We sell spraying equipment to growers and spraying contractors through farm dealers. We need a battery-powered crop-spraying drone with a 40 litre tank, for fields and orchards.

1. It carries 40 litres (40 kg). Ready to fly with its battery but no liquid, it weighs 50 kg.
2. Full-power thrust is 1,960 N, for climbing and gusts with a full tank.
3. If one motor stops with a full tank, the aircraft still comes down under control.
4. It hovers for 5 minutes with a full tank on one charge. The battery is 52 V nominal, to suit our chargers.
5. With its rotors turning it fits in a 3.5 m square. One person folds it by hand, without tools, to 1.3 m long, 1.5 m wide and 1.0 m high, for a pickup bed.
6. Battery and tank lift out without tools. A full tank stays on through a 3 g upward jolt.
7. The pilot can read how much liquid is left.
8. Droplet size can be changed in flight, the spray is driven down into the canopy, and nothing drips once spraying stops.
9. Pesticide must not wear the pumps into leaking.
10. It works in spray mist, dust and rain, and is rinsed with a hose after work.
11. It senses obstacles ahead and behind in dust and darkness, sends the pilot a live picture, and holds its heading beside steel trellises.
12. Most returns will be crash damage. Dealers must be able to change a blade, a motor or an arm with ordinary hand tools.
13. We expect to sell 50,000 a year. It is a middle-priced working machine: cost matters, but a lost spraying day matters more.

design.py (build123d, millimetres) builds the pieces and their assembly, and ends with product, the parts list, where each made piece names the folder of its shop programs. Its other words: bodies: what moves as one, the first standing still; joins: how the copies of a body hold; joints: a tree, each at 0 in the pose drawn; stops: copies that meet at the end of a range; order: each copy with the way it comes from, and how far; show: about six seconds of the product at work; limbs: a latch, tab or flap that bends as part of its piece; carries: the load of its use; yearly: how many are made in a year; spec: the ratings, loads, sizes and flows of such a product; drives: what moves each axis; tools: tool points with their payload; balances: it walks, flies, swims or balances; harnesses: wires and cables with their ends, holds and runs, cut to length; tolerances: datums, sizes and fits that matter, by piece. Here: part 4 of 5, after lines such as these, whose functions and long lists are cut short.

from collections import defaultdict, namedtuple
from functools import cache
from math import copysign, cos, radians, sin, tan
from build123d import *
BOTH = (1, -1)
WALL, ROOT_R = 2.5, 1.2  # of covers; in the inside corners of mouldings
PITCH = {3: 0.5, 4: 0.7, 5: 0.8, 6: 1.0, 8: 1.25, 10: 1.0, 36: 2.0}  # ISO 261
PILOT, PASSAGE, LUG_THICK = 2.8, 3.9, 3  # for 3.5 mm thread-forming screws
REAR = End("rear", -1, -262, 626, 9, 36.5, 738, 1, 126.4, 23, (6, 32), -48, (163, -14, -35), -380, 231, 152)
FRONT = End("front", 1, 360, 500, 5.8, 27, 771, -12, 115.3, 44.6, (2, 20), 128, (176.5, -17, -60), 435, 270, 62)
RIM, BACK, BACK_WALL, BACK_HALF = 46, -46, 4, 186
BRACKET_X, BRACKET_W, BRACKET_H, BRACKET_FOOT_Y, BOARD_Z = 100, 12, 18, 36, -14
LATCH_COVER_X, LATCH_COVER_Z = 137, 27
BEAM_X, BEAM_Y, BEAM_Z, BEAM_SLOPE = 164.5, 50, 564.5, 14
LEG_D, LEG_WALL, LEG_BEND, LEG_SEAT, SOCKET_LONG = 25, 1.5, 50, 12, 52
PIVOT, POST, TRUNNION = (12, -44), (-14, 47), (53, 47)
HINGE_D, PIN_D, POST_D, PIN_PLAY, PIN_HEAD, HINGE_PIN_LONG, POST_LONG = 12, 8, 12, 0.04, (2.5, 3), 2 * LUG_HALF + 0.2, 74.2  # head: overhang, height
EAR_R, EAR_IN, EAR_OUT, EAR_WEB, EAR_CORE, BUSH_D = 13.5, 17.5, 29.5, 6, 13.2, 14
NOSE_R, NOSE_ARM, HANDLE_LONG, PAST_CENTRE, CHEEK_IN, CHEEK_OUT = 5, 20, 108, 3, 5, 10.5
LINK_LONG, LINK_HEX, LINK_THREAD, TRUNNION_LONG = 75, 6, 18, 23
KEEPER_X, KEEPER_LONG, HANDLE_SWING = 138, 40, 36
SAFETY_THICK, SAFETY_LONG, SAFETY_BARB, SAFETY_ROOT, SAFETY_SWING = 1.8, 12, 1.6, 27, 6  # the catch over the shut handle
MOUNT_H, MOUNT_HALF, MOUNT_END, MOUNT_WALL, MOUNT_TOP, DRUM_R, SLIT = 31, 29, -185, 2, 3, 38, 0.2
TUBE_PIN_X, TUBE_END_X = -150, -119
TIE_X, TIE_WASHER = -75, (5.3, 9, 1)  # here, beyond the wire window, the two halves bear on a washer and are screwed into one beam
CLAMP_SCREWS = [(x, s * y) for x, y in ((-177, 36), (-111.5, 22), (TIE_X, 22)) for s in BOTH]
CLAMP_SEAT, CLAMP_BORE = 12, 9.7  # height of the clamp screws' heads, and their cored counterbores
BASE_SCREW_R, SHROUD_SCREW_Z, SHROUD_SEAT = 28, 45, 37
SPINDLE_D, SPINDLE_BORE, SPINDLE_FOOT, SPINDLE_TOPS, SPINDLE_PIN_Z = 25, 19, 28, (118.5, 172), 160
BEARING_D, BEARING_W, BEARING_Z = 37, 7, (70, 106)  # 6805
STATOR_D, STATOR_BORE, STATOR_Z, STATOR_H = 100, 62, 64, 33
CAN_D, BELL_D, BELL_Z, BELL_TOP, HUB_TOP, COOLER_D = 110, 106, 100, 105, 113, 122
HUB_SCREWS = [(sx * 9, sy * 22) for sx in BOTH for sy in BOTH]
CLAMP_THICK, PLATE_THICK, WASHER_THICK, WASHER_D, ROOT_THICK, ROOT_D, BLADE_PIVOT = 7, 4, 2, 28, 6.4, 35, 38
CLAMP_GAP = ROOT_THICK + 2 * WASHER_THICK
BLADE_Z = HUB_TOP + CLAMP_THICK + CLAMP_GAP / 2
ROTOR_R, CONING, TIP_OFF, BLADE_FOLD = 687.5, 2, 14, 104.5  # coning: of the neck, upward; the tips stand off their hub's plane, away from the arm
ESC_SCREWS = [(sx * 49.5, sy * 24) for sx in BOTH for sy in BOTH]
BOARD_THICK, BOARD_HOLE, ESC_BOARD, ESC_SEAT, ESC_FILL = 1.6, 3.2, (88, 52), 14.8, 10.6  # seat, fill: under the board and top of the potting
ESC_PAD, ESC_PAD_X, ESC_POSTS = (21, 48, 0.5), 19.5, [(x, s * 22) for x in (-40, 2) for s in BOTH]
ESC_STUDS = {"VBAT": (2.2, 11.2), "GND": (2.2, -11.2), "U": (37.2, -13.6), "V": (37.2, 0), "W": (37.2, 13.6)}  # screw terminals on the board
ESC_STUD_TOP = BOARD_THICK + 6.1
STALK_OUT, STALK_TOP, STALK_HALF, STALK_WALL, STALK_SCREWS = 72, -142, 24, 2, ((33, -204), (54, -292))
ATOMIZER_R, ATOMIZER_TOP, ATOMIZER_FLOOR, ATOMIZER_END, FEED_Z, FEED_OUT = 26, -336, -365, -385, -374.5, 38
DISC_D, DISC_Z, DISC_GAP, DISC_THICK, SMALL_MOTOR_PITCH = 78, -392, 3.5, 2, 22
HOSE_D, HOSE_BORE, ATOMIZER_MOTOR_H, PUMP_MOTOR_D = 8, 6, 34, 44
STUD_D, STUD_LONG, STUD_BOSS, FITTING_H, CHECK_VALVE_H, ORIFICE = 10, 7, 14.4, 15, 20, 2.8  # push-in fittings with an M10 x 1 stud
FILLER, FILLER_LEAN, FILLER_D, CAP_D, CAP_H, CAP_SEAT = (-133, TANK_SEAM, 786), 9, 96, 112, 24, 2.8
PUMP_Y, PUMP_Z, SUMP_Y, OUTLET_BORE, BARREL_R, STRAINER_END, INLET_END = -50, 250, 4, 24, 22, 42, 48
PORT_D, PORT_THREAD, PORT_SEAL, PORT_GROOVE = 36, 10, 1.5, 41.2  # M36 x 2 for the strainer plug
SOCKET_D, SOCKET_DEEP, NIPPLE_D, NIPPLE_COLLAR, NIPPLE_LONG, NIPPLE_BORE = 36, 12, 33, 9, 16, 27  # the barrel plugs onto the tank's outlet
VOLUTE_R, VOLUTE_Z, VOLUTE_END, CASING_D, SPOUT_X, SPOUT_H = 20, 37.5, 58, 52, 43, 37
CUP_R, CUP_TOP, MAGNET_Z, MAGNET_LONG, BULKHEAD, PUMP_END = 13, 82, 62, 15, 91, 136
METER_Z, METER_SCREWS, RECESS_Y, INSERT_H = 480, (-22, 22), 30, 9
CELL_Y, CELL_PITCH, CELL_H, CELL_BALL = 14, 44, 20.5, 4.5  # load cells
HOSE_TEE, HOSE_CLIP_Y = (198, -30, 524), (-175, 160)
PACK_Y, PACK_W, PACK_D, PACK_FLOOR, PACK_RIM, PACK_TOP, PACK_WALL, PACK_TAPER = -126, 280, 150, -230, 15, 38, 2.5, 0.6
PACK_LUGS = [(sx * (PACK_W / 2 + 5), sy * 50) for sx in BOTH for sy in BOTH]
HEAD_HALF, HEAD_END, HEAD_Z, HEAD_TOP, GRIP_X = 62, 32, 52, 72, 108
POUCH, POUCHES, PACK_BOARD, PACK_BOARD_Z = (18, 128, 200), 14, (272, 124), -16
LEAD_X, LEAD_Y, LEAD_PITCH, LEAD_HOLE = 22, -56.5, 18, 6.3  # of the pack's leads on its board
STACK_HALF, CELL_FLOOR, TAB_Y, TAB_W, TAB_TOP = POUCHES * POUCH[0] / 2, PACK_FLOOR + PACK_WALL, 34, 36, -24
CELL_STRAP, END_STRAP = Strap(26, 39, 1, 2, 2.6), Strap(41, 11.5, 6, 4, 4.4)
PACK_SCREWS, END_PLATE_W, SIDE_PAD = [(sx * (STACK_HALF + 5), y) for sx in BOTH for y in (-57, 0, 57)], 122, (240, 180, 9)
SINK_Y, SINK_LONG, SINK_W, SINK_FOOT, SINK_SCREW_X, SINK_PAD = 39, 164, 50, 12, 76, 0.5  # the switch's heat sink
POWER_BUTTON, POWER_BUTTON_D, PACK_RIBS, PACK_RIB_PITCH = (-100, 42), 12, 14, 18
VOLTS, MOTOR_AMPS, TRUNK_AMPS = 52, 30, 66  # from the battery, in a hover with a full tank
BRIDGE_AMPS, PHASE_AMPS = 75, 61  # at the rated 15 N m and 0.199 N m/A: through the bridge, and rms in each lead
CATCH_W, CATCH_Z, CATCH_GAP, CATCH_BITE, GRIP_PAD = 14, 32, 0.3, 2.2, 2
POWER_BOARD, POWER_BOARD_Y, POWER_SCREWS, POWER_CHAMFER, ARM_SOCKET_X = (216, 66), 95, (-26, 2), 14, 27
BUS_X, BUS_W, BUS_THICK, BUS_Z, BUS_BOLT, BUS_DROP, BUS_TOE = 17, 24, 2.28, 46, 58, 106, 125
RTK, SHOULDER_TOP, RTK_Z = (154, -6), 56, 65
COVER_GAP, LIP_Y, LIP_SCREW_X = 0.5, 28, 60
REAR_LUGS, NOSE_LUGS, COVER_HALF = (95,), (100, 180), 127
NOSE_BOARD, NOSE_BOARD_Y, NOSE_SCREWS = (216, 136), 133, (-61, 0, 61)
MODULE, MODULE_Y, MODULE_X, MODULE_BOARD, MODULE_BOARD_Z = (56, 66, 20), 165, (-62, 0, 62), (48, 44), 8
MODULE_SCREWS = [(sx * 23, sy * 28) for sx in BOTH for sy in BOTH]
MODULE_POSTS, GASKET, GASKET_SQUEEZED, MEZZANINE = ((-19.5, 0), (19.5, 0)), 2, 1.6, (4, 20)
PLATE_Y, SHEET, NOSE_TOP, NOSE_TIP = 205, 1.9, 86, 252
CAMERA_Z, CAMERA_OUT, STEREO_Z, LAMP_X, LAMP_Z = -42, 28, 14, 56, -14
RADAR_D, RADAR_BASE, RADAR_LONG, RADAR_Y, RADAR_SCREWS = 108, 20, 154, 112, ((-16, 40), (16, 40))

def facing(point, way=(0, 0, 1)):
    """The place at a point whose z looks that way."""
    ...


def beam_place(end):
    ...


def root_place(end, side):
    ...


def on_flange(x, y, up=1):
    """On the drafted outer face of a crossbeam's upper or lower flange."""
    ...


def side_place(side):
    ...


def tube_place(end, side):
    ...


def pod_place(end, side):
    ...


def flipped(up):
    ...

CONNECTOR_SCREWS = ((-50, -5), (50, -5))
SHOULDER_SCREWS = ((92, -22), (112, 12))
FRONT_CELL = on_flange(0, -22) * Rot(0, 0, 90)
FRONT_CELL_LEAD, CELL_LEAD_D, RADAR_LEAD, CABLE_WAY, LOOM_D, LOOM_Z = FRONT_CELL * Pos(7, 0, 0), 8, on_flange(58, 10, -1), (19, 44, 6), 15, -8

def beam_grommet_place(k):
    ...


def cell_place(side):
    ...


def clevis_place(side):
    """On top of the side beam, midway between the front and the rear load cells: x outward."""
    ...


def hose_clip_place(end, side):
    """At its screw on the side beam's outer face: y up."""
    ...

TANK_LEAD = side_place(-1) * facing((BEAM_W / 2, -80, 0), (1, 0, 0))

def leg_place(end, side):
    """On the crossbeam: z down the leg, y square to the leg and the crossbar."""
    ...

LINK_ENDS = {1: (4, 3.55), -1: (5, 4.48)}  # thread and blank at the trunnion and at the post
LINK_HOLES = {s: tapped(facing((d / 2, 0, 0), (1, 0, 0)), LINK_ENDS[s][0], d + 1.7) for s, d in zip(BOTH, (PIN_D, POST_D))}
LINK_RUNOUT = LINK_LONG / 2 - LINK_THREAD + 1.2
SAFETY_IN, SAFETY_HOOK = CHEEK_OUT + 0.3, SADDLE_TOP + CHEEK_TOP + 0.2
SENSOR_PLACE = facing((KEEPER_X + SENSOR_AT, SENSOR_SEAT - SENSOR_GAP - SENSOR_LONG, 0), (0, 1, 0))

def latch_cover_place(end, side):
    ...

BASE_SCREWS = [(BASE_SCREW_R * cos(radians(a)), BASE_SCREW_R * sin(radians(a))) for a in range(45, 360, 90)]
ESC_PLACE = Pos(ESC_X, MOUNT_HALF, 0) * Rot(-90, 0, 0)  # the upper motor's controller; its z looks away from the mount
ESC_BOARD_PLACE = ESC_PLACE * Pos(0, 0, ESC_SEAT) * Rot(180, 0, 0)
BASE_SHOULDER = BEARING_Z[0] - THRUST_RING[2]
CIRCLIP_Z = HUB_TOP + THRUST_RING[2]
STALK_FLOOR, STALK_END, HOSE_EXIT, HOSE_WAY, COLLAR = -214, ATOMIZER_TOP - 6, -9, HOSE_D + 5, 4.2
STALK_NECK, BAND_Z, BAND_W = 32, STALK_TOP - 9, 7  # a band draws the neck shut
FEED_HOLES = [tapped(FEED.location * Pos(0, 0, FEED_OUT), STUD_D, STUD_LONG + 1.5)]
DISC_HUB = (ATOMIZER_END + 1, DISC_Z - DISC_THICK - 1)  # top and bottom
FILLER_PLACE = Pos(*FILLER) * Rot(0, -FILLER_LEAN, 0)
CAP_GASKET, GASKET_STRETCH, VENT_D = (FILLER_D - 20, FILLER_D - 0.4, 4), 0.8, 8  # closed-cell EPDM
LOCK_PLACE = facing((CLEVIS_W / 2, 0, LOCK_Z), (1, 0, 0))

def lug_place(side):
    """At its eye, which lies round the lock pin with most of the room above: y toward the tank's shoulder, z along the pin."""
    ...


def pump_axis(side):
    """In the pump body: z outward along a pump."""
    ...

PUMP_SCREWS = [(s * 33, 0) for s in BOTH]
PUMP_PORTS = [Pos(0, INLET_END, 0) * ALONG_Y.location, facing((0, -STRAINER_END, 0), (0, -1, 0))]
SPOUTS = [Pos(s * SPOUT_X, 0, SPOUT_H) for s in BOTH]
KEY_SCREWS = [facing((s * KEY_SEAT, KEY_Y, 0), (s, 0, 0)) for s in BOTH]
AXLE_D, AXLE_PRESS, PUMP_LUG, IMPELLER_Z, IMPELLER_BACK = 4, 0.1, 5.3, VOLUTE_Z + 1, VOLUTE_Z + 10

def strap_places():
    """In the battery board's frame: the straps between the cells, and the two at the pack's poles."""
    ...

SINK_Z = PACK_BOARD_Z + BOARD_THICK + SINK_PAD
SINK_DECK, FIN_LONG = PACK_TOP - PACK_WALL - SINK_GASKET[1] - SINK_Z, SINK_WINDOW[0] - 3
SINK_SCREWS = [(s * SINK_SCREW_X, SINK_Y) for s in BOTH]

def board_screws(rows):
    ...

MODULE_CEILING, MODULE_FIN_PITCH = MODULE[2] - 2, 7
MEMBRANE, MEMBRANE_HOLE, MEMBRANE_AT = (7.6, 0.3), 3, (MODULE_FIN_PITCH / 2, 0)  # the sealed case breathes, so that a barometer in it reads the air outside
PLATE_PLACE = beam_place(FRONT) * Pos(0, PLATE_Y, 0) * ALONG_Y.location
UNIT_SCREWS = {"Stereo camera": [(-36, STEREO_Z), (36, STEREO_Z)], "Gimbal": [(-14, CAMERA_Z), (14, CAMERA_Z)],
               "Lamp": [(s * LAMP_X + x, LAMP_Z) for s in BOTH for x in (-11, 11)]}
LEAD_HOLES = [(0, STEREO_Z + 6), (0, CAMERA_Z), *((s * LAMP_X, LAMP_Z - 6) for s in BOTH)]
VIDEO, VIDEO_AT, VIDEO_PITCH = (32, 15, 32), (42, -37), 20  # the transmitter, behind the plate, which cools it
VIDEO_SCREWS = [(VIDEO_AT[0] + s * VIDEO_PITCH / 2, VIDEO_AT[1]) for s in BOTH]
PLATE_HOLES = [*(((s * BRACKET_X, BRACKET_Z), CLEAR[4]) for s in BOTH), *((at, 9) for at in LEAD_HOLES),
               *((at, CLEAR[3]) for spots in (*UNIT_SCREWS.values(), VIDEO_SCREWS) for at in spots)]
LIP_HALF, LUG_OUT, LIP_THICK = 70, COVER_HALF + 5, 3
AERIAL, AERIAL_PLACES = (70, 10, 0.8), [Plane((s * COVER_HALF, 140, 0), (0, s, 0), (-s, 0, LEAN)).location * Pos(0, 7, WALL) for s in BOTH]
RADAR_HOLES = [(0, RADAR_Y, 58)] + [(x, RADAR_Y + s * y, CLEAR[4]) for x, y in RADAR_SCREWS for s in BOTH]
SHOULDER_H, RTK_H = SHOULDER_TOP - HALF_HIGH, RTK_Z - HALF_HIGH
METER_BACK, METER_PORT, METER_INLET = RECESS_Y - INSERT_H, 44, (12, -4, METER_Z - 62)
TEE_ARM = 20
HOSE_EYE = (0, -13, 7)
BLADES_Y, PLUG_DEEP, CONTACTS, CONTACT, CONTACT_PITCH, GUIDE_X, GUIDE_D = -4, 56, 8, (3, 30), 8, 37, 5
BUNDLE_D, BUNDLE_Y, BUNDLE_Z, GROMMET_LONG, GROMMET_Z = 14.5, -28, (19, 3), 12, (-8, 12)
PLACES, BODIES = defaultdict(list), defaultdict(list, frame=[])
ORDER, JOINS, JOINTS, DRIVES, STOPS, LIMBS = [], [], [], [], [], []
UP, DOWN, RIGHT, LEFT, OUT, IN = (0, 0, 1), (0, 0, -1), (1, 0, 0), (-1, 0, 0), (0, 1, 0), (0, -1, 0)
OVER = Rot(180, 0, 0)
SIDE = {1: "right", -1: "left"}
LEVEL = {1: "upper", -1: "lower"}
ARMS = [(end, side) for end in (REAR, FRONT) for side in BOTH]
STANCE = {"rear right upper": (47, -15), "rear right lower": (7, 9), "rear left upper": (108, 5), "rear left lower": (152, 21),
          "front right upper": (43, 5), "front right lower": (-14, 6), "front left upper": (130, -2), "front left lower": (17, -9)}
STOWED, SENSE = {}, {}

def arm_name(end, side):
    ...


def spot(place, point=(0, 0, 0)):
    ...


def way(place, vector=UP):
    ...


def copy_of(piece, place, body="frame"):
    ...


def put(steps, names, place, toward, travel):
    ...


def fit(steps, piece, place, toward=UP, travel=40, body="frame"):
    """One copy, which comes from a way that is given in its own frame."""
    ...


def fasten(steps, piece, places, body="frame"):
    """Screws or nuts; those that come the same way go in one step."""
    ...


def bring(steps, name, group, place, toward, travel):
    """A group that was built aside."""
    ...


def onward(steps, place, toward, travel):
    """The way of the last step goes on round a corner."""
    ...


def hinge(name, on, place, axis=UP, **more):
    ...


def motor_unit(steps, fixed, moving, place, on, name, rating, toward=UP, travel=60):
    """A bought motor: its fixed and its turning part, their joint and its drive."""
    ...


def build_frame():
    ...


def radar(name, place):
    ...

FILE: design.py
def build_boards():
    rear, nose = beam_place(REAR), beam_place(FRONT) * Pos(0, NOSE_BOARD_Y, BOARD_Z)
    power = fit(ORDER, "Power board", rear * Pos(0, POWER_BOARD_Y, BOARD_Z))
    fasten(ORDER, "Screw M3x6", [rear * Pos(x, POWER_BOARD_Y + y, BOARD_Z + BOARD_THICK) for x, y in board_screws(POWER_SCREWS)])
    fit(ORDER, "Battery socket", rear)
    fasten(ORDER, "Button screw M4x8", [rear * on_flange(*at) * Pos(0, 0, 3) for at in CONNECTOR_SCREWS])
    JOINS.extend([fit(ORDER, "Bus bar", rear * Pos(s * BUS_X, 0, 0)), power, "solder"] for s in BOTH)
    fasten(ORDER, "Button screw M6x10", [rear * Pos(s * BUS_X, BUS_BOLT, BUS_Z + BUS_THICK) for s in BOTH])
    stack = []
    main = fit(stack, "Distribution board", nose)
    for x, name in zip(MODULE_X, ("Spray", "Avionics", "Radio")):
        seat, module = nose * Pos(x, MODULE_Y - NOSE_BOARD_Y, BOARD_THICK), []
        case = seat * Pos(0, 0, GASKET_SQUEEZED)
        link = fit(stack, "Board connector", seat)
        fit(stack, "Module gasket", seat)
        shell = fit(module, "Module case", case)
        JOINS.append([fit(module, "Vent membrane", case * Pos(*MEMBRANE_AT, MODULE_CEILING), DOWN), shell, "glue"])
        JOINS.extend([link, pcb, "solder"] for pcb in (main, fit(module, f"{name} board", case * Pos(0, 0, MODULE_BOARD_Z), DOWN)))
        fasten(module, "Screw M3x6", [case * Pos(*at, MODULE_BOARD_Z) * OVER for at in MODULE_POSTS])
        bring(stack, f"{name.lower()} module", module, case, UP, 30)
        fasten(stack, "Screw M3x8", [seat * Pos(*at, -BOARD_THICK) * OVER for at in MODULE_SCREWS])
    bring(ORDER, "nose board", stack, nose, UP, 60)
    fasten(ORDER, "Screw M3x6", [nose * Pos(*at, BOARD_THICK) for at in board_screws(NOSE_SCREWS)])
    eyes, face = [], PLATE_PLACE * Pos(0, 0, SHEET)
    fit(eyes, "Camera plate", PLATE_PLACE)
    fit(eyes, "Stereo camera", face * Pos(0, STEREO_Z, 0))
    for s in BOTH:
        fit(eyes, "Lamp", face * Pos(s * LAMP_X, LAMP_Z, 0))
    pivot = face * Pos(0, CAMERA_Z, CAMERA_OUT)
    pair = [copy_of("Gimbal", face * Pos(0, CAMERA_Z, 0)), copy_of("Pilot camera", pivot, "camera tilt")]
    put(eyes, pair, face, UP, 60)
    hinge("camera tilt", "frame", pivot, RIGHT, range=[0, 90])
    DRIVES.append({"joint": "camera tilt", "by": pair, "rated": 0.05, "peak": 0.1, "speed": 90})
    fasten(eyes, "Screw M3x6", [PLATE_PLACE * Pos(*at) * OVER for spots in UNIT_SCREWS.values() for at in spots])
    fit(eyes, "Video link", PLATE_PLACE * Pos(*VIDEO_AT) * OVER)
    fasten(eyes, "Screw M3x6", [face * Pos(*at) for at in VIDEO_SCREWS])
    bring(ORDER, "cameras", eyes, face, UP, 40)
    fasten(ORDER, "Button screw M4x8", [face * Pos(*at) for at, _ in PLATE_HOLES[:2]])
    for place, tilt in ((cell_place(1), -2), (cell_place(-1), -2), (beam_place(FRONT) * FRONT_CELL, 2)):
        put(ORDER, [copy_of("Load cell", place), copy_of("Load button", Pos(spot(place, (0, 0, CELL_H))) * Rot(tilt, 0, 0))], place, UP, 40)
        fasten(ORDER, "Button screw M4x8", [place * Pos(0, s * CELL_PITCH / 2, 4) for s in BOTH])


def build_motor(arm, pod, up):
    """A motor on its half of the mount. Gives the steps and the mount."""
    name, place, steps, bell = f"{arm} {LEVEL[up]}", pod * flipped(up), [], []
    rotor, turning = f"{name} rotor", pod * Rot(0, 0, STANCE[name][0]) * flipped(up)
    arm = f"{arm} arm"
    base = fit(steps, "Motor base", place, body=arm)
    shaft = fit(steps, f"{LEVEL[up].title()} spindle", place, DOWN, 160, arm)
    stator = fit(steps, "Stator", place * Pos(0, 0, STATOR_Z), UP, 120, arm)
    hub = fit(bell, "Motor bell", turning, body=rotor)
    magnets = fit(bell, "Magnet ring", turning, DOWN, 50, rotor)
    for z, toward in zip(BEARING_Z, (DOWN, UP)):
        rings = [copy_of("Bearing inner ring", place * Pos(0, 0, z), arm), copy_of("Bearing outer ring", place * Pos(0, 0, z), rotor)]
        put(bell, rings, place, toward, 50)
        JOINS.extend([[rings[0], shaft, "press"], [rings[1], hub, "press"]])  # the standing inner ring is only a push fit
    first, last = ("Wave spring", "Thrust washer")[::up]  # thrust is upward on both motors
    fit(steps, first, place * Pos(0, 0, BASE_SHOULDER), UP, 120, arm)
    bring(steps, f"{name} bell", bell, place, UP, 120)
    fit(steps, last, place * Pos(0, 0, HUB_TOP), UP, 70, arm)
    JOINS.extend([[shaft, base, "press"], [stator, base, "glue"], [magnets, hub, "glue"], [fit(steps, "Circlip", place * Pos(0, 0, CIRCLIP_Z + 0.05), UP, 70, arm), shaft, "snap"]])
    if up > 0:
        JOINS.append([fit(steps, "Spindle cap", place * Pos(0, 0, SPINDLE_TOPS[0]), body=arm), shaft, "press"])
    half = fit(steps, f"{LEVEL[up].title()} mount", place, DOWN, body=arm)
    fasten(steps, "Screw M5x12", [place * Pos(*at, MOUNT_H - MOUNT_TOP) * OVER for at in BASE_SCREWS], arm)
    hinge(rotor, arm, pod * Pos(0, 0, up * BEARING_Z[1]))
    DRIVES.append({"joint": rotor, "by": [stator, magnets], "rated": 15, "peak": 19, "speed": 15000})  # a loaded hover takes 9 N m at 1360 rpm
    return steps, half


def build_propeller(end, side, up):
    name, pod, steps = f"{arm_name(end, side)} {LEVEL[up]}", pod_place(end, side), []
    angle, lag = STANCE[name]
    rotor, hub = f"{name} rotor", pod * Rot(0, 0, angle)
    seat = hub * flipped(up) * Pos(0, 0, HUB_TOP)
    SENSE[rotor] = side * end.way * up
    STOWED[arm_name(end, side)][rotor] = 90 - end.stow[up < 0] * side * end.way - angle
    fit(steps, "Clamp base", seat, body=rotor)
    for k, s in enumerate(BOTH, 1):
        joint, foot = f"{name} blade {k}", seat * Pos(s * BLADE_PIVOT, 0, CLAMP_THICK)
        place = hub * Pos(s * BLADE_PIVOT, 0, up * BLADE_Z) * Rot(0, 0, 90 - 90 * s + s * lag)
        fit(steps, "Blade bush", foot, body=rotor)
        fit(steps, "Friction washer", foot, body=rotor)
        wing = fit(steps, f"{LEVEL[up].title()} blade {'CCW' if SENSE[rotor] > 0 else 'CW'}", place, (0, 0, up), body=joint)
        washer = fit(steps, "Friction washer", foot * Pos(0, 0, CLAMP_GAP - WASHER_THICK), body=rotor)
        hinge(joint, rotor, place, range=[-BLADE_FOLD - s * lag, BLADE_FOLD - s * lag], holds_by=[washer, wing])
        STOWED[arm_name(end, side)][joint] = s * (90 - lag)
    top = seat * Pos(0, 0, CLAMP_THICK + CLAMP_GAP)
    fit(steps, "Clamp plate", top, body=rotor)
    fasten(steps, "Button screw M6x22", [top * Pos(s * BLADE_PIVOT, 0, PLATE_THICK) for s in BOTH], rotor)
    fit(ORDER, "Cooling cover", hub * flipped(up), UP, 80, rotor)
    bring(ORDER, f"{name} propeller", steps, seat, UP, 70)
    fasten(ORDER, "Screw M4x30", [top * Pos(*at, PLATE_THICK) for at in HUB_SCREWS], rotor)


def stalk_place(end, side):
    return pod_place(end, side) * Rot(0, 0, side * end.stalk)


def build_atomizer(end, side):
    name, stalk, steps, discs = arm_name(end, side), stalk_place(end, side), [], []
    arm, spinner, axis = f"{name} arm", f"{name} atomizer", stalk * Pos(STALK_OUT, 0, 0)
    PLACES["Lower spindle"][-1] = stalk * OVER  # pressed in so that its pin holes aim the stalk
    housing = fit(steps, "Atomizer housing", axis, body=arm)
    fit(steps, "Check valve", axis * FEED_HOLES[0].place, body=arm)
    motor_unit(steps, "Atomizer motor", "Atomizer shaft", axis * Pos(0, 0, ATOMIZER_FLOOR), arm, spinner, (0.1, 0.3, 90000))
    fasten(steps, "Screw M3x6", [axis * Pos(0, s * SMALL_MOTOR_PITCH / 2, ATOMIZER_FLOOR - 2.5) * OVER for s in BOTH], arm)
    JOINS.append([fit(discs, "Lower disc", axis, body=spinner), fit(discs, "Upper disc", axis, body=spinner), "weld"])
    bring(steps, f"{name} discs", discs, axis, DOWN, 30)
    fasten(steps, "Nut M5", [axis * Pos(0, 0, DISC_HUB[1]) * OVER], spinner)
    back = fit(ORDER, "Stalk back", stalk, IN, 30, arm)
    bring(ORDER, spinner, steps, axis, OUT, 60)
    half = fit(ORDER, "Stalk half", stalk, OUT, 30, arm)
    fasten(ORDER, "Tapping screw 3.5x13", [stalk * facing((x, 3, z), OUT) for x, z in STALK_SCREWS], arm)
    band = copy_of("Stalk band", stalk * Pos(0, 0, BAND_Z), arm)
    ORDER.append({"put": [band], "in_place": "opened"})
    JOINS.extend([shell, piece, "clamp"] for shell in (back, half) for piece in (band, housing, f"Lower spindle-{len(PLACES['Lower spindle'])}"))


def grommet_place(end, side):
    return tube_place(end, side) * Pos(end.reach + TUBE_PIN_X - 40, 0, 0)

def build_arm(end, side):
    name, root, pod = arm_name(end, side), root_place(end, side), pod_place(end, side)
    arm, link, handle, steps, lever = f"{name} arm", f"{name} link", f"{name} handle", [], []
    STOWED[name] = {}
    sleeve = fit(steps, "Root sleeve", root, body=arm)
    tube = fit(steps, f"{end.name.title()} arm tube", tube_place(end, side), RIGHT, 80, arm)
    band = root * Pos(KEEPER_X, 0, 0) * Rot(0, 90, 0)
    keeper = fit(steps, "Handle keeper", band, UP, 600, arm)
    JOINS.extend([[tube, sleeve, "glue"], [keeper, tube, "glue"], [fit(steps, "Latch sensor", root * SENSOR_PLACE, body=arm), keeper, "glue"]])
    JOINS.extend([fit(steps, "Hinge bush", root * Pos(*PIVOT, s * EAR_OUT) * flipped(s), body=arm), sleeve, "press"] for s in BOTH)
    bring(ORDER, arm, steps, root, RIGHT, 60)
    upright = flipped(side * end.way)
    for piece, at, long, body, screw in (("Hinge pin", PIVOT, HINGE_PIN_LONG, "frame", "Button screw M8x10"), ("Latch post", POST, POST_LONG, link, "Button screw M8x12")):
        fit(ORDER, piece, root * Pos(*at) * upright, UP, 90, body)
        fasten(ORDER, screw, [root * Pos(*at) * upright * Pos(0, 0, -long / 2) * OVER], body)
    fit(ORDER, "Latch link", root * Pos((POST[0] + TRUNNION[0]) / 2, POST[1], 0) * Rot(0, 90, 0), UP, 20, link)
    grip = fit(lever, "Latch handle", root * Pos(*TRUNNION) * Rot(0, 0, -PAST_CENTRE), body=handle)
    fit(lever, "Latch trunnion", root * Pos(*TRUNNION), body=link)
    bring(ORDER, handle, lever, root, RIGHT, 10)
    onward(ORDER, root, OUT, 60)
    hinge(arm, "frame", root * Pos(*PIVOT), DOWN, range=[0, end.fold], holds_by=[grip, sleeve])
    hinge(link, "frame", root * Pos(*POST), range=[0, end.swing], after={f"{name} catch": SAFETY_SWING, handle: HANDLE_SWING}, holds_by=[grip, sleeve])
    hinge(handle, link, root * Pos(*TRUNNION), range=[0, HANDLE_SWING], after={f"{name} catch": SAFETY_SWING}, holds_by=[keeper, grip])
    LIMBS.append({"name": f"{name} catch", "of": keeper, "at": spot(band, (SAFETY_IN + SAFETY_THICK / 2, SAFETY_ROOT, SAFETY_LONG / 2)), "axis": way(band, DOWN), "range": [0, SAFETY_SWING],
                  "box": [[SAFETY_IN - SAFETY_BARB - 0.2, SAFETY_ROOT, -1], [SAFETY_IN + SAFETY_THICK + 1, SAFETY_HOOK + 9, SAFETY_LONG + 1]]})
    STOPS.extend([{"joint": arm, "at": 0, "between": [sleeve, f"{end.name.title()} crossbeam-1"]}, {"joint": handle, "at": 0, "between": [grip, keeper]}])
    JOINS.append([fit(ORDER, "Tube grommet", grommet_place(end, side), RIGHT, 100, arm), tube, "press"])  # closed round harness and hose at the open end
    for up in BOTH:
        motor, half = build_motor(name, pod, up)
        for at in CLAMP_SCREWS[-2:] * (up < 0):
            fit(motor, "Tie washer", pod * Pos(*at, -TIE_WASHER[2] / 2), body=arm)
        bring(ORDER, f"{name} {LEVEL[up]} motor", motor, pod, (0, 0, up), 40)
        JOINS.append([half, tube, "clamp"])
    fasten(ORDER, "Screw M5x25", [pod * Pos(*at, CLAMP_SEAT) for at in CLAMP_SCREWS], arm)
    for up in BOTH:
        place, box = pod * flipped(up), []
        case = fit(box, "Controller case", place * ESC_PLACE, body=arm)
        JOINS.append([fit(box, "Thermal pad", place * ESC_BOARD_PLACE * Pos(ESC_PAD_X, 0, -ESC_PAD[2]), body=arm), case, "glue"])
        fit(box, "Controller board", place * ESC_BOARD_PLACE, body=arm)
        fasten(box, "Screw M3x6", [place * ESC_BOARD_PLACE * Pos(*at, BOARD_THICK) for at in ESC_POSTS], arm)
        potting = copy_of("Controller potting", place * ESC_PLACE, arm)
        box.append({"put": [potting], "in_place": "poured"})
        JOINS.append([potting, case, "glue"])
        bring(ORDER, f"{name} {LEVEL[up]} controller", box, place, OUT, 40)
        fasten(ORDER, "Screw M3x12", [place * ESC_PLACE * Pos(*at, 5) for at in ESC_SCREWS], arm)
    for up in BOTH:
        fit(ORDER, "Pod shroud", pod * flipped(up), OUT, 90, arm)
        fasten(ORDER, "Button screw M4x8", [pod * flipped(up) * facing((0, SHROUD_SEAT + 2.5, s * SHROUD_SCREW_Z), OUT) for s in BOTH], arm)
    for up in BOTH:
        build_propeller(end, side, up)
    build_atomizer(end, side)


def build_covers():
    for end, side in ARMS:
        place = latch_cover_place(end, side)
        fit(ORDER, "Latch cover", place, UP, 15)
        fasten(ORDER, "Screw M3x8", [place * Pos(0, s * LATCH_COVER_Z, WALL) for s in BOTH])
    deck = beam_place(REAR) * on_flange(0, 0)
    for side in BOTH:
        k, cap = side * REAR.way, []
        fit(cap, f"{SIDE[side].title()} shoulder", deck)
        fit(cap, "Satellite antenna", deck * Pos(k * RTK[0], RTK[1], RTK_H))
        fasten(cap, "Thin nut M12", [deck * Pos(k * RTK[0], RTK[1], RTK_H - 2) * OVER])
        bring(ORDER, f"{SIDE[side]} shoulder", cap, deck, UP, 60)
        fasten(ORDER, "Button screw M4x8", [deck * Pos(k * x, y, WALL) for x, y in SHOULDER_SCREWS])
    for end, name, lugs in ((REAR, "rear", REAR_LUGS), (FRONT, "nose", NOSE_LUGS)):
        beam = beam_place(end)
        lower = fit(ORDER, f"Lower {name} cover", beam, DOWN, 80)
        if end is FRONT:
            JOINS.extend([fit(ORDER, piece, beam * p, IN), lower, "glue"] for piece, p in zip(("Aerial", "Video aerial"), AERIAL_PLACES))
            top = radar("front", beam * Pos(0, RADAR_Y, NOSE_TOP))
            fit(top, "Upper nose cover", beam, DOWN)
            fasten(top, "Button screw M4x8", [beam * Pos(x, y, NOSE_TOP - WALL) * OVER for x, y, _ in RADAR_HOLES[1:]])
            bring(ORDER, "nose top", top, beam, UP, 100)
        else:
            fit(ORDER, "Upper rear cover", beam, UP, 100)
        fasten(ORDER, "Button screw M4x8", [beam * on_flange(s * LIP_SCREW_X, LIP_Y + 8, up) * Pos(0, 0, LIP_THICK) for s in BOTH for up in BOTH])
        fasten(ORDER, "Tapping screw 3.5x13", [beam * Pos(s * LUG_OUT, y, LUG_THICK) for s in BOTH for y in lugs])


def build_tank():
    steps, middle = [], Pos(0, PUMP_Y, PUMP_Z)
    tank = fit(steps, "Tank", Location())
    for x in METER_SCREWS:
        JOINS.append([fit(steps, "Tank insert", facing((x, RECESS_Y, METER_Z), IN)), tank, "weld"])
    seats = [fit(steps, "Tank seat", place, DOWN, 15) for place in PLACES["Load button"]]
    JOINS.extend([seat, tank, "weld"] for seat in seats)
    JOINS.extend([fit(steps, "Tank lug", lug_place(side), IN, 15), tank, "weld"] for side in BOTH)
    fit(steps, "Flow meter", Location(), IN, 70)
    fasten(steps, "Screw M4x12", [facing((x, METER_BACK - 5, METER_Z), IN) for x in METER_SCREWS])
    inlet, mouth = (middle * port for port in PUMP_PORTS)
    JOINS.append([fit(steps, "Tank outlet", inlet, DOWN), tank, "weld"])
    fit(steps, "Outlet O-ring", inlet * Pos(0, 0, -(NIPPLE_COLLAR + SOCKET_DEEP) / 2), DOWN)
    fit(steps, "Pump body", middle, IN, 20)
    fasten(steps, "Tapping screw 3.5x9.5", [middle * p for p in KEY_SCREWS])
    for p in SPOUTS:
        fit(steps, "Hose fitting", middle * p, UP, 15)
    fit(steps, "Strainer", mouth * Pos(0, 0, -PORT_THREAD) * OVER, DOWN, 90)
    fit(steps, "Port O-ring", mouth * Pos(0, 0, PORT_SEAL / 2))
    fit(steps, "Strainer plug", mouth)
    for side in BOTH:
        name, axis, wet, dry = f"{SIDE[side]} pump", middle * pump_axis(side).location, [], []
        cup = fit(wet, "Pump cup", axis)
        wheel = []
        inner = [fit(wheel, "Impeller", axis, body=name), fit(wheel, "Inner magnet", axis * Pos(0, 0, MAGNET_Z), body=name)]
        bring(wet, f"{name} impeller", wheel, axis, DOWN, 40)
        JOINS.append([*inner, "glue"])
        JOINS.append([fit(wet, "Pump axle", axis, DOWN, 50), cup, "press"])
        fit(steps, "Pump O-ring", axis * Pos(0, 0, VOLUTE_END - 0.75))
        bring(steps, f"{name} cup", wet, axis, UP, 30)
        fit(dry, "Pump housing", axis)
        _, shaft = motor_unit(dry, "Pump motor", "Pump shaft", axis * Pos(0, 0, BULKHEAD + 2.5), "frame", name, (0.08, 0.2, 54000))
        fasten(dry, "Screw M3x6", [axis * Pos(0, s * SMALL_MOTOR_PITCH / 2, BULKHEAD) * OVER for s in BOTH])
        carrier = fit(dry, "Magnet carrier", axis, DOWN, 50, name)
        outer = fit(dry, "Outer magnet", axis * Pos(0, 0, MAGNET_Z), DOWN, 40, name)
        JOINS.extend([[carrier, shaft, "glue"], [outer, carrier, "glue"]])
        JOINS.append([inner[1], outer, "magnet"])
        bring(steps, f"{name} drive", dry, axis, UP, 45)
        fasten(steps, "Tapping screw 3.5x13", [axis * Pos(*at, VOLUTE_END + PUMP_LUG) for at in PUMP_SCREWS])
    cap = []
    lid = fit(cap, "Filler cap", FILLER_PLACE)
    JOINS.append([lid, fit(cap, "Cap gasket", FILLER_PLACE * Pos(0, 0, CAP_SEAT - CAP_GASKET[2]), DOWN), "press"])
    JOINS.append([fit(cap, "Air valve", FILLER_PLACE * Pos(0, 0, CAP_SEAT)), lid, "snap"])
    JOINS.append([lid, tank, "snap"])  # a bayonet whose detent is sprung by the gasket
    bring(steps, "filler cap", cap, FILLER_PLACE, UP, 40)
    steps[-1]["turn"] = {"at": FILLER, "axis": way(FILLER_PLACE), "angle": 90}
    bring(ORDER, "tank", steps, Location(), UP, 480)
    JOINS.extend([seat, f"Load button-{k}", "rests"] for k, seat in enumerate(seats, 1))
    for k, side in enumerate(BOTH, 1):
        JOINS.append([fit(ORDER, "Lock pin", clevis_place(side) * LOCK_PLACE, UP, 35), f"Tank clevis-{k}", "snap"])


def build_battery():
    steps, lid, place = [], [], beam_place(REAR) * Pos(0, PACK_Y, 0)
    case = fit(steps, "Battery case", place)
    for s in BOTH:
        wall = place * Rot(0, 0, 90 - 90 * s) * Pos(0, PACK_D / 2 - PACK_WALL, PACK_RIM) * Rot(90 - PACK_TAPER, 0, 0)
        JOINS.append([fit(steps, "Side pad", wall * Pos(0, CELL_FLOOR + POUCH[2] / 2 - PACK_RIM, 0), OUT, 280), case, "glue"])
    level = place * Rot(0, 0, 180)  # of the board, whose switch lies toward the tank
    cells = [fit(steps, "Pouch cell", level * Pos((k - (POUCHES - 1) / 2) * POUCH[0], 0, CELL_FLOOR) * Rot(0, 0, 180 * k), UP, 250) for k in range(POUCHES)]
    plates = [fit(steps, "End plate", place * Rot(0, 0, 90 - 90 * s) * Plane.YZ.offset(STACK_HALF).location, OUT, 250) for s in BOTH]
    JOINS.extend([piece, case, "glue"] for piece in cells + plates)
    straps, tabs = [], level * Pos(0, 0, TAB_TOP)
    for piece, strap, groups in (("Cell strap", CELL_STRAP, zip(cells, cells[1:])), ("End strap", END_STRAP, (cells[:1], cells[-1:]))):
        for p, joined in zip(strap_places()[strap], groups):  # laser-welded from above, before the board covers them
            straps.append(fit(steps, piece, tabs * p))
            JOINS.extend([straps[-1], cell, "weld"] for cell in joined)
    switch, deck = [], level * Pos(0, 0, PACK_BOARD_Z)
    pcb = fit(switch, "Battery board", deck)
    fit(switch, "Sink pad", deck * Pos(0, SINK_Y, BOARD_THICK))
    sink = fit(switch, "Heat sink", level * Pos(0, SINK_Y, SINK_Z))
    fasten(switch, "Screw M3x8", [deck * Pos(*at) * OVER for at in SINK_SCREWS])
    JOINS.append([fit(switch, "Sink gasket", level * Pos(0, SINK_Y, SINK_Z + SINK_DECK)), sink, "glue"])
    bring(steps, "battery switch", switch, deck, UP, 80)
    fasten(steps, "Tapping screw 3.5x13", [deck * Pos(*at, BOARD_THICK) for at in PACK_SCREWS])
    JOINS.extend([strap, pcb, "solder"] for strap in straps)
    top = fit(lid, "Battery lid", place)
    JOINS.append([top, fit(lid, "Battery plug", beam_place(REAR), DOWN), "glue"])
    fit(lid, "Power button", place * Pos(*POWER_BUTTON, PACK_TOP))
    fasten(lid, "Thin nut M12", [place * Pos(*POWER_BUTTON, PACK_TOP - PACK_WALL) * OVER])
    fit(lid, "Battery handle", place * Pos(0, 0, PACK_TOP))
    fasten(lid, "Screw M4x16", [place * Pos(s * GRIP_X, 0, PACK_TOP + 4) for s in BOTH])
    fasten(lid, "Nut M4", [place * Pos(s * GRIP_X, 0, PACK_TOP - PACK_WALL - GRIP_PAD) * OVER for s in BOTH])
    bring(steps, "battery lid", lid, place, UP, 40)
    fasten(steps, "Tapping screw 3.5x13", [place * Pos(*at, PACK_RIM + LUG_THICK) for at in PACK_LUGS])
    bring(ORDER, "battery", steps, place, UP, 330)
    for rail in ("Right battery rail-1", "Left battery rail-1"):
        JOINS.extend([[case, rail, "rests"], [top, rail, "snap"]])


def folded(end, side):
    """Where the blades and the latch of an arm stand while it folds."""
    name = arm_name(end, side)
    return {**STOWED[name], f"{name} link": end.swing, f"{name} handle": 0}


build_frame()
build_boards()
for corner in ARMS:
    build_arm(*corner)
build_covers()
build_tank()
build_battery()
for side in BOTH:  # the front arms fold first
    folds = {joint["name"]: joint for joint in JOINTS}
    folds[f"front {SIDE[side]} arm"]["after"] = {**STOWED[arm_name(REAR, side)], **folded(FRONT, side)}
    folds[f"rear {SIDE[side]} arm"]["after"] = {**STOWED[arm_name(REAR, side)], **folded(FRONT, side), f"front {SIDE[side]} arm": FRONT.fold, **folded(REAR, side)}


# ---------------------------------------------------------------- wiring and plumbing
# 52 V, 250 A in a hover, 615 A for seconds: 14 cells > battery board (625 A of fuses, high-side switch on its heat sink, precharge, shunts,
#   thermistors) > 640 A plug > socket > bus bars > power board. The pack's button wakes it, and opens the switch to stop every drive.
#   Each rotor (30 A in a hover, limited to 77 A): XT90 > AWG10 in the arm > its controller board (shunt, thermistor; 45 A through the bridge
#   in a hover, 75 A rated, limited to 95 A) > three AWG8 leads > stator. All five are screwed on; the leads have tube lugs 10-4.
#   The front arms hang on the distribution board, which two pairs of AWG6 trunks feed (66 A each).
#   Each atomizer: 5 A fuse > Micro-Fit > AWG22 in the arm. Flow meter, valves and pumps: 5 A fuse > left loom.
# 12 V, 5 A: step-down on the distribution board > both radars, stereo camera, gimbal, video link, and the lamps through a switch.
# 5 V, 1 A: step-down on the distribution board > modules, load cells, latch sensors. Each board makes its own 3.3 V.
# One CAN bus runs from the avionics board to every drive; a serial throttle line to the eight controllers stands in if it fails.
# The bays drain and are not sealed: the controllers are potted, every other board is coated, and plugs and studs are packed with grease.
HARNESSES = []
LENGTHS = {  # free lengths in the order of the runs; left and right are alike but for the looms
    "phase U": (116,), "phase V": (98,), "phase W": (82,),
    "rear arm": (828, 105, 180, 440, 530, 100, 140, 155, 152, 118, 150, 161, 155), "front arm": (876, 105, 185, 480, 530, 100, 140, 155, 152, 118, 150, 161, 155),
    "video feed": (60,), "video picture": (40,), "video aerial": (104,), "pack button": (135,),
    "rear hose": (112, 748, 600), "front hose": (220, 754, 600), "pump hose": (140,), "feed hose": (138,), "pump": (185,),
    "right loom": (72, 68, 78, 72, 115, 286, 286, 115, 100, 88, 88, 112, 110, 120),
    "left loom": (77, 70, 74, 70, 115, 286, 286, 115, 100, 88, 88, 112, 270, 120),
    "stereo camera": (110,), "gimbal": (90,), "lamp": (60,), "front radar": (120,), "front load cell": (120,), "aerial": (110,),
    "rear radar": (240, 185, 170), "battery data": (55,), "pack red": (122,), "pack black": (122,), "pack data": (220,),
}
SLACK = {REAR: ((75, -8, 18), (150, -24, 10)), FRONT: ((70, 18, 16), (150, -24, 14), (190, -5, 9))}  # the bow that an arm takes up as it folds
BOARD_OF = {REAR: "Power board-1", FRONT: "Distribution board-1"}
COLOURS = ("red", "black", "yellow", "green", "orange", "black", "white", "blue")
CAN = ("CANH", "CANL")
PHASE_R, PHASE_FAN = 42, (114, 126, 140)  # where the leads leave the stator
PHASE_WAYS = (((-40, 38, -14), (-14, 48, 12)), ((-42, 38, 0), (-22, 45, 24)), ((-45, 38, 14), (-34, 43, 32)))


def led(place, *points):
    return [spot(place, point) for point in points]


def plug(end, number, **more):
    return {"board": BOARD_OF[end], "ref": f"J{number}", **more}


def lead(on, place, at, out, by="lead", row=None, **more):
    return {"on": on, "by": by, "at": spot(place, at), "out": way(place, out), **({"row": way(place, row)} if row else {}), **more}


def hold(place, at, along, **by):
    return {"at": spot(place, at), "along": way(place, along), **by}


def pin_to_pin(a, b, nets, size, amps):
    """The first two wires carry the current."""
    return [[net, f"{a}.{n}", f"{b}.{n}", f"{size} silicone {COLOURS[n - 1]}", amps if n < 3 else 0.05] for n, net in enumerate(nets, 1)]


def harness(name, after, ends, runs, holds=None, **contents):
    """Sets the free lengths into the runs, one after each end or hold but the last."""
    kind = max((kind for kind in LENGTHS if set(kind.split()) <= set(name.split())), key=len)
    lengths, laid = iter(LENGTHS[kind]), []
    for run in runs:
        run = run if isinstance(run, dict) else {"via": run}
        laid.append({**run, "via": [x for stop in run["via"][:-1] for x in ([stop, next(lengths)] if isinstance(stop, str) else [stop])] + run["via"][-1:]})
    HARNESSES.append({"name": name, "after": after, "ends": ends, "holds": holds or {}, "runs": laid, **contents})


def braided(*via):
    return {"via": list(via), "cover": "braid"}


def pigtail(name, after, a, b, points, nets, amps, size="AWG26"):
    harness(name, after, {"a": a, "b": b}, [{"via": ["a", *points, "b"], "cover": "twisted"}], wires=pin_to_pin("a", "b", nets, size, amps))


def hose(name, after, a, b, via=(), holds=None):
    # both ends are gripped in push-in fittings; the hose is drawn up to their mouths only
    harness(name, after, {"a": a, "b": b}, [["a", *via, "b"]], holds, cables=[{"kind": f"black PU hose {HOSE_D}x{HOSE_BORE}", "d": HOSE_D, "from": "a", "to": "b"}])


def wire_arm(n, end, side):
    name, k, beam, pod, stalk, grommet = arm_name(end, side), side * end.way, beam_place(end), pod_place(end, side), stalk_place(end, side), grommet_place(end, side)
    tube, across, z = tube_place(end, side), 15 + 5 * k, BUNDLE_Z[side > 0]  # an arm plugs into the far half of its board
    ends = {"aux": plug(end, across + 2, keyed="by length and label"), "signals": plug(end, across + 3, keyed="by length and label", fitted_in_place=True),
            "atomizer": lead(f"Atomizer motor-{n}", stalk, (STALK_OUT, 0, ATOMIZER_FLOOR + ATOMIZER_MOTOR_H), UP, "Micro-Fit 2x2", RIGHT),
            "sensor": lead(f"Latch sensor-{n}", root_place(end, side) * SENSOR_PLACE, (0, 0, 0), DOWN)}  # its lead is threaded into the tube before it goes into its housing
    holds = {"clip": hold(beam, (0, BUNDLE_Y, z), RIGHT, by=f"Twin cable clip-{1 + (end is FRONT)}"),
             "grommet": hold(grommet, (-GROMMET_LONG / 2, 0, GROMMET_Z[0]), RIGHT, by=f"Tube grommet-{n}")}
    runs = [braided("clip", *led(beam, *[(k * x, y, z) for x, y, z in SLACK[end]]), *led(tube, (60, 0, 4), (300, 0, -8)), "grommet"), ["aux", "clip"], ["signals", "clip"],
            {"via": ["sensor", *led(root_place(end, side), (170, 12, 0), (400, 12, 0)), "grommet"], "cover": "twisted"},
            braided("grommet", *led(pod, (-100, 0, -16), (-22, 0, -12), (-6, 0, -35)), *led(stalk, (6, 0, -168), (20, 0, -215), (66, 0, -270)), "atomizer")]
    wires = pin_to_pin("aux", "atomizer", (f"ARM{across}", "GND", *CAN), "AWG22", 3) + pin_to_pin("signals", "sensor", ("+5V", "GND", f"LATCH{across}"), "AWG28", 0.02)
    for m, up in enumerate(BOTH):
        level, motor, place = LEVEL[up], 2 * n - 1 + m, pod * flipped(up)
        pcb = f"Controller board-{motor}"
        studs = {net: lead(pcb, place * ESC_BOARD_PLACE, (*at, ESC_STUD_TOP), RIGHT, "ring M4", UP) for net, at in ESC_STUDS.items()}
        ends |= {f"{level} plug": plug(end, across + m, keyed="by length and label"), level: {"board": pcb, "ref": "J3"}}
        runs += [[f"{level} plug", "clip"], {"via": ["grommet", *led(place, (-130, 6, 0), (-103, 12, 0), (-98, 28, 0)), level], "cover": "twisted"}]
        for net, pin, s, colour in (("VBAT", 2, 1, "red"), ("GND", 1, -1, "black")):
            ends[f"{level} {net}"] = studs[net]
            runs.append(["grommet", *led(place, (-130, 6, s * 4), (-103, 8, s * 5), (-87, 21, s * 8)), f"{level} {net}"])
            wires.append([net, f"{level} plug.{pin}", f"{level} {net}.1", f"AWG10 silicone {colour}", MOTOR_AMPS])
        sources = ("aux.3", "aux.4", "signals.4") if up > 0 else ("upper.1", "upper.2", "upper.3")
        wires += [[net, source, f"{level}.{p}", f"AWG28 silicone {COLOURS[p + 1]}", 0.05] for p, (net, source) in enumerate(zip((*CAN, "THROTTLE"), sources), 1)]
        for p, phase in enumerate("UVW"):
            foot = Rot(0, 0, PHASE_FAN[p]) * Pos(PHASE_R, 0, STATOR_Z - 4)
            harness(f"{name} {level} phase {phase}", f"@{name} lower motor", {"a": {**studs[phase], "mm2": 10}, "b": lead(f"Stator-{motor}", place * foot, (0, 0, 0), DOWN)},
                    [["a", *led(place, *PHASE_WAYS[p]), "b"]], wires=[[phase, "a.1", "b.1", "AWG8 silicone black", PHASE_AMPS]])
    harness(f"{name} arm", f"Tube grommet-{n}", ends, runs, holds, wires=wires)
    hose(f"{name} hose", f"Tube grommet-{n}", lead(f"Hose tee-{1 + (side < 0)}", Pos(side * HOSE_TEE[0], *HOSE_TEE[1:]), (0, end.way * TEE_ARM, 0), (0, end.way, 0), "fitting"),
         lead(f"Check valve-{n}", stalk, (STALK_OUT - FEED_OUT - CHECK_VALVE_H, 0, FEED_Z), LEFT, "fitting", after=f"@{name} atomizer"),
         [*led(side_place(side), (side * 22, 85, -36)) * (end is FRONT), "clip", *led(beam, (k * 194, -50, -12)), *led(tube, (60, 0, -14), (300, k * -14, 0)), "grommet", *led(pod, (-40, 0, 12), (3, 0, -30)),
          *led(stalk, (-4, 0, -170), (HOSE_EXIT, 0, STALK_FLOOR), (-19, 0, -335))],
         {"clip": hold(hose_clip_place(end, side), HOSE_EYE, RIGHT, by=f"Hose clip-{n}"),
          "grommet": hold(grommet, (-GROMMET_LONG / 2, 0, GROMMET_Z[1]), RIGHT, by=f"Tube grommet-{n}")})


def wire_loom(side):
    """Through a side beam: the trunks, an antenna's coax, a load cell, and the link between the boards or the tank's feed."""
    n, rear, nose = 1 + (side < 0), beam_place(REAR), beam_place(FRONT)
    ends, holds, runs, wires = {}, {}, [], []
    for end in (REAR, FRONT):
        k, beam = side * end.way, beam_place(end)
        holds[end.name] = hold(beam * beam_grommet_place(k), (0, LOOM_Z, BACK_WALL / 2), UP, by=f"Beam grommet-{ARMS.index((end, side)) + 1}")
        holds[f"{end.name} fan"] = hold(beam, (k * 100, 40, 4), (-k * 0.5, 1, 0.1))
        for m, net in enumerate(("VBAT", "GND")):
            ends[f"{end.name} {net}"] = plug(end, 19 - 5 * k + m, by="ring M5", out=way(beam, (k * (0.7 - 0.45 * m), -1, 0.7)), row=way(beam))
            runs.append([f"{end.name} {net}", *led(beam, (k * (78 + 10 * m), 68, 10)), f"{end.name} fan"])
    holds["cell"] = hold(side_place(side), (0, CELL_Y - BEAM_Y + 40, -6), OUT)
    ends |= {"load cell": lead(f"Load cell-{n}", cell_place(side), (0, 0, 0), DOWN, "JST GH 4", RIGHT), "scale": plug(FRONT, 30 + n),
             "receiver": plug(FRONT, 34 + n, exit=way(nose, IN)),
             "antenna": lead(f"Satellite antenna-{n}", rear * on_flange(0, 0), (-side * RTK[0], RTK[1], RTK_H - 10), DOWN, "SMA")}
    runs += [braided("rear fan", *led(rear, (-side * 140, -2, -13)), "rear", *led(side_place(side), (0, -262, -13)),
                     "cell", *led(side_place(side), (0, 100, -2), (0, 215, -10)),
                     "front", *led(nose, (side * 140, -2, -13)), "front fan"),
             ["load cell", "cell"], ["scale", *led(nose, (side * 96, 85, 18)), "front fan"], ["receiver", *led(nose, (side * 89, 90, 0)), "front fan"],
             ["antenna", *led(rear, (-side * 158, -4, 2)), "rear"]]
    wires += [[net, f"rear {net}.1", f"front {net}.1", f"AWG6 silicone {colour}", TRUNK_AMPS] for net, colour in zip(("VBAT", "GND"), COLOURS)]
    wires += pin_to_pin("scale", "load cell", ("+5V", "GND", f"CELL{n}P", f"CELL{n}N"), "AWG26", 0.02)
    if side > 0:
        ends |= {"feed": plug(FRONT, 3), "fed": plug(REAR, 3)}
        runs.append(["fed", *led(rear, (-72, 100, 28)), "rear fan"])
        wires += pin_to_pin("feed", "fed", ("+12V", "GND", *CAN, "+5V", "THROTTLE", "LATCH30>LATCH10", "LATCH40>LATCH20"), "AWG24", 1)
    else:
        ends |= {"feed": plug(FRONT, 5), "fed": lead("Flow meter-1", Pos(0, *HOSE_TEE[1:]), (0, 2, 12), UP, "M8 4", after="@tank")}
        runs.append(braided("fed", *led(Pos(0, *HOSE_TEE[1:]), (-35, 0, 70)), *led(TANK_LEAD, (0, 0, 0)), "cell"))
        wires += pin_to_pin("feed", "fed", ("PUMPS", "GND", *CAN), "AWG22", 3.3)
    runs.append(["feed", *led(nose, (side * 52, 92, 28)), "front fan"])
    harness(f"{SIDE[side]} loom", "@cameras", ends, runs, holds, wires=wires, cables=[{"kind": "coax", "d": 1.4, "from": "receiver", "to": "antenna"}])

def wire_units():
    rear, nose, face, powered = beam_place(REAR), beam_place(FRONT), PLATE_PLACE * Pos(0, 0, SHEET), ("+12V", "GND", *CAN)
    units = [("Stereo camera-1", 6, powered, 0.25, [(0, 130, 22)]), ("Gimbal-1", 7, powered, 0.35, []), ("Lamp-1", 9, ("+12V", "LAMP"), 0.4, []), ("Lamp-2", 8, ("+12V", "LAMP"), 0.4, [])]
    for (name, number, nets, amps, points), at in zip(units, LEAD_HOLES):
        pigtail(name.lower().replace("-", " "), "@cameras", plug(FRONT, number), lead(name, face, at, DOWN), led(nose, *points), nets, amps)
    pigtail("front radar", "Lower nose cover-1", plug(FRONT, 4), lead("Radar drive-2", nose, (0, RADAR_Y, NOSE_TOP - 20), DOWN, "JST GH 5", RIGHT),
            led(nose, (-22, 92, 32)), powered, 1)
    pigtail("front load cell", "Load cell-3", plug(FRONT, 33), lead("Load cell-3", nose * FRONT_CELL_LEAD, (0, 0, 0), DOWN), led(nose, (0, 60, 14), (0, 5, 18)),
            ("+5V", "GND", "CELL3P", "CELL3N"), 0.02)
    harness("aerial", "Aerial-1", {"a": plug(FRONT, 37, exit=way(nose, IN)), "b": lead("Aerial-1", nose * AERIAL_PLACES[0], (-15, 0, AERIAL[2]), UP)},
            [["a", *led(nose, (60, 112, 0), (100, 126, 6)), "b"]], cables=[{"kind": "coax", "d": 1.4, "from": "a", "to": "b"}])
    link, coax = PLACES["Video link"][0], [{"kind": "coax", "d": 1.4, "from": "a", "to": "b"}]
    pigtail("video feed", "@cameras", plug(FRONT, 38), lead("Video link-1", link, (0, 0, VIDEO[2]), UP), [], ("+12V", "GND"), 0.5)
    harness("video picture", "@cameras", {"a": lead("Gimbal-1", face, (0, CAMERA_Z - 3, 0), DOWN), "b": lead("Video link-1", link, (-VIDEO[0] / 2, 0, 24), LEFT, "U.FL", exit=way(link, DOWN))}, [["a", "b"]], cables=coax)
    harness("video aerial", "Video aerial-1", {"a": lead("Video link-1", link, (VIDEO[0] / 2, 0, 24), RIGHT), "b": lead("Video aerial-1", nose * AERIAL_PLACES[1], (0, 0, AERIAL[2]), UP)},
            [["a", *led(nose, (-100, 160, -40), (-114, 145, -22)), "b"]], cables=coax)
    leg, drum = leg_place(REAR, -1), PLACES["Radar drive"][0]
    ties = {name: hold(leg, (-LEG_D / 2 - 2.2, 0, z), UP, tie="Left leg hoop-1") for name, z in (("high", 130), ("low", 310))}
    harness("rear radar", "@cameras", {"a": plug(REAR, 4), "b": lead("Radar drive-1", drum, (0, 10, -20), DOWN)},
            [["a", *led(rear * RADAR_LEAD, (0, 0, -4), (-20, 0, 45)), "high", "low", *led(leg, (-40, 22, 375)), "b"]], ties,
            cables=[{"kind": "4x0.14 black cable", "d": 3.9, "from": "a", "to": "b",
                     "cores": [[net, str(p), str(p), COLOURS[p - 1], 1 if p < 3 else 0.05] for p, net in enumerate(powered, 1)]}])
    pigtail("battery data", "@cameras", plug(REAR, 5), lead("Battery socket-1", rear, (0, BUS_BOLT + 10, BUS_Z - 5), OUT), [], CAN, 0.05)
    contacts = rear * Pos(0, BLADES_Y - PLUG_DEEP / 2, HEAD_Z + 9)
    for ref, net, k, colour in (("J1", "PACK", -1, "red"), ("J2", "RETURN", 1, "black")):
        harness(f"pack {colour}", "@battery switch", {"a": {"board": "Battery board-1", "ref": ref},
                                                      "b": lead("Battery plug-1", contacts, (k * LEAD_X, 0, 0), IN, "solder", RIGHT, pitch=LEAD_PITCH)},
                [["a", "b"]], wires=[[net, f"a.{p}", f"b.{p}", f"AWG4 silicone {colour}", 4 * MOTOR_AMPS] for p in (1, 2)])
    pigtail("pack data", "@battery switch", {"board": "Battery board-1", "ref": "J3"}, lead("Battery plug-1", contacts, (0, 0, 0), IN), led(rear, (40, -130, 20), (0, -100, 24)), CAN, 0.05)
    pigtail("pack button", "@battery switch", {"board": "Battery board-1", "ref": "J4"}, lead("Power button-1", PLACES["Power button"][0], (0, 0, -18), DOWN),
            led(rear, (-100, -125, 4), (-70, -120, 12)), ("+3V3", "GND", "BUTTON", "GAUGE"), 0.02)
    for n, side in enumerate(BOTH, 1):
        pump, meter, name = Pos(0, PUMP_Y, PUMP_Z), Pos(0, *HOSE_TEE[1:]), SIDE[side]
        hose(f"{name} pump hose", "Filler cap-1", lead(f"Hose fitting-{n}", pump, (side * SPOUT_X, 0, SPOUT_H + FITTING_H), UP, "fitting"),
             lead("Flow meter-1", Location(), (side * METER_INLET[0], *METER_INLET[1:]), DOWN, "fitting"))
        hose(f"{name} feed hose", "@tank", lead("Flow meter-1", meter, (side * METER_PORT, 0, 0), (side, 0, 0), "fitting"),
             lead(f"Hose tee-{n}", meter, (side * (HOSE_TEE[0] - TEE_ARM), 0, 0), (-side, 0, 0), "fitting"))
        harness(f"{name} pump", "Filler cap-1", {"a": lead("Flow meter-1", Location(), (side * 24, -8, METER_Z - 48), DOWN, "M8 4", keyed="by length"),
                                                 "b": lead(f"Pump motor-{n}", pump, (side * (PUMP_END - 12), 0, PUMP_MOTOR_D / 2), UP)}, [["a", "b"]],
                cables=[{"kind": "4x0.25 black cable", "d": 4.6, "from": "a", "to": "b",
                         "cores": [[net, str(p), str(p), COLOURS[p - 1], 1.5 if p < 3 else 0.05] for p, net in enumerate(("PUMPS", "GND", *CAN), 1)]}])


for number, corner in enumerate(ARMS, 1):
    wire_arm(number, *corner)
for side in BOTH:
    wire_loom(side)
wire_units()


# ---------------------------------------------------------------- materials and ratings
def thread(male, d, start, length, pitch=None, place=Location()):
    return {"male": male, "d": d, "pitch": pitch or PITCH[d], "from": spot(place, start), "to": spot(place * Pos(0, 0, length), start)}


def unit(name, finish, grams, **more):
    return {"bought": name, "finish": finish, "grams": grams, **more}


BLACK, GREY, ANODISED = "#2b2d30 plastic", "#969b99 plastic", "#232527 anodised"
CAST, STRONG = ("aluminium A380", "#2e3033 paint"), ("aluminium 7075-T6", ANODISED)
PROFILE, TUBE = ("aluminium 6063-T6", ANODISED), ("aluminium 6061-T6", "#3a3d3f paint")
NYLON, WETTED, COVER, RADOME = ("PA6-GF30", BLACK), ("PP-GF30", BLACK), ("ASA", GREY), ("ASA", "#a4a9ad plastic")
BLADE_NYLON = ("PA6-GF30", "#f2f3f0 plastic")
STAINLESS, RUBBER, PCB = ("stainless steel 420", "stainless steel"), ("rubber EPDM", "black rubber"), ("FR4", "green")
PACK_PLASTIC = ("PC-ABS V0", "#45494b plastic")
A2 = {"material": "stainless steel 304", "finish": "stainless steel"}  # A2-70; screws in metal threads and the latch links carry thread lock
FRAMELESS = "frameless brushless outrunner motor, stator 100 x 33, 48 rpm/V, 52 V 4000 W"
ATOMIZER_MOTOR = "sealed brushless motor 36 x 34 with driver, 52 V 150 W"
PUMP_MOTOR = "sealed brushless motor 44 x 42 with driver, 52 V 80 W"
RADAR = "rotating phased-array radar with its motor, 12 V 12 W"
GIMBAL = "pilot camera on a tilt servo gimbal, 12 V 4 W"
LOAD_CELL = "strain-gauge load cell 50 kg with self-aligning button"
FACE_THREADS = [thread(False, 3, (0, s * SMALL_MOTOR_PITCH / 2, 0), 6) for s in BOTH]
PORT_THREADS = [thread(True, PORT_D, (0, 0, -PORT_THREAD), PORT_THREAD + PORT_SEAL)]
STUD_THREADS = [thread(True, STUD_D, (0, 0, -STUD_LONG), STUD_LONG)]
THREADS = {
    "Latch link": [thread(True, d, (0, 0, -LINK_LONG / 2), LINK_LONG / 2 - LINK_RUNOUT, place=flipped(-s)) for s, (d, _) in LINK_ENDS.items()],
    **{pin: [thread(False, LINK_HOLES[s].d, (0, 0, -d), d, place=LINK_HOLES[s].place)] for pin, s, d in (("Latch post", -1, POST_D), ("Latch trunnion", 1, PIN_D))},
}
MADE = {
    "Rear crossbeam": CAST,
    "Front crossbeam": CAST,
    "Right side beam": PROFILE,
    "Left side beam": PROFILE,
    "Stow clip": NYLON,
    "Rear right socket": CAST,
    "Rear left socket": CAST,
    "Front right socket": CAST,
    "Front left socket": CAST,
    "Right leg hoop": TUBE,
    "Left leg hoop": TUBE,
    "Rear crossbar": TUBE,
    "Front crossbar": TUBE,
    "Tee half": NYLON,
    "Tee back": NYLON,
    "Foot shoe": NYLON,
    "Foot cap": NYLON,
    "Root sleeve": CAST,
    "Rear arm tube": STRONG,
    "Front arm tube": STRONG,
    "Hinge pin": STAINLESS,
    "Latch post": STAINLESS,
    "Latch link": STAINLESS,
    "Latch trunnion": STAINLESS,
    "Latch handle": CAST,
    "Handle keeper": NYLON,
    "Latch cover": ("ASA", "#565b5e plastic"),
    "Upper mount": CAST,
    "Lower mount": CAST,
    "Motor base": CAST,
    "Upper spindle": STRONG,
    "Lower spindle": STRONG,
    "Spindle cap": RUBBER,
    "Motor bell": CAST,
    "Cooling cover": NYLON,
    "Clamp base": STRONG,
    "Clamp plate": STRONG,
    "Blade bush": ("sintered stainless steel", "stainless steel"),
    "Friction washer": ("PTFE", BLACK),
    "Upper blade CCW": BLADE_NYLON,
    "Upper blade CW": BLADE_NYLON,
    "Lower blade CCW": BLADE_NYLON,
    "Lower blade CW": BLADE_NYLON,
    "Pod shroud": NYLON,
    "Controller case": CAST,
    "Controller board": PCB,
    "Stalk half": NYLON,
    "Stalk back": NYLON,
    "Atomizer housing": WETTED,
    "Lower disc": ("acetal (POM)", BLACK),
    "Upper disc": ("acetal (POM)", BLACK),
    "Tank": ("HDPE", "#e6d8b0 plastic"),
    "Filler cap": ("PP", "#a9a468 plastic"),
    "Cap gasket": ("foam", "black rubber"),
    "Tank seat": ("HDPE", "#e6d8b0 plastic"),
    "Tank lug": ("HDPE", "#e6d8b0 plastic"),
    "Tank clevis": PROFILE,
    "Tank outlet": ("HDPE", BLACK),
    "Pump body": WETTED,
    "Pump cup": ("PPS-GF40", BLACK),
    "Impeller": ("PPS-GF40", BLACK),
    "Magnet carrier": NYLON,
    "Pump housing": NYLON,
    "Battery case": PACK_PLASTIC,
    "Battery lid": PACK_PLASTIC,
    "Battery handle": NYLON,
    "Right battery rail": NYLON,
    "Left battery rail": NYLON,
    "Battery board": PCB,
    "End plate": PACK_PLASTIC,
    "Side pad": ("foam", "black rubber"),
    "Cell strap": ("copper", "copper"),
    "End strap": ("copper", "copper"),
    "Heat sink": PROFILE,
    "Sink gasket": ("foam", "black rubber"),
    "Power board": PCB,
    "Distribution board": PCB,
    "Spray board": PCB,
    "Avionics board": PCB,
    "Radio board": PCB,
    "Rear bracket": PROFILE,
    "Nose bracket": PROFILE,
    "Bus bar": ("copper", "tin"),
    "Module case": CAST,
    "Module gasket": RUBBER,
    "Camera plate": ("aluminium 5052-H32", ANODISED),
    "Upper rear cover": COVER,
    "Lower rear cover": COVER,
    "Upper nose cover": COVER,
    "Lower nose cover": COVER,
    "Left shoulder": COVER,
    "Right shoulder": COVER,
    "Front radome": RADOME,
    "Rear radome": RADOME,
    "Radar hanger": ("PA6-GF30", "#8a8d8c plastic"),
}
BOUGHT = {
    "Stator": unit(FRAMELESS, "copper", 960),
    "Magnet ring": unit(FRAMELESS, "#34363a paint", 330),
    "Bearing inner ring": {"bought": "BEARING 6805"},
    "Bearing outer ring": {"bought": "BEARING 6805"},
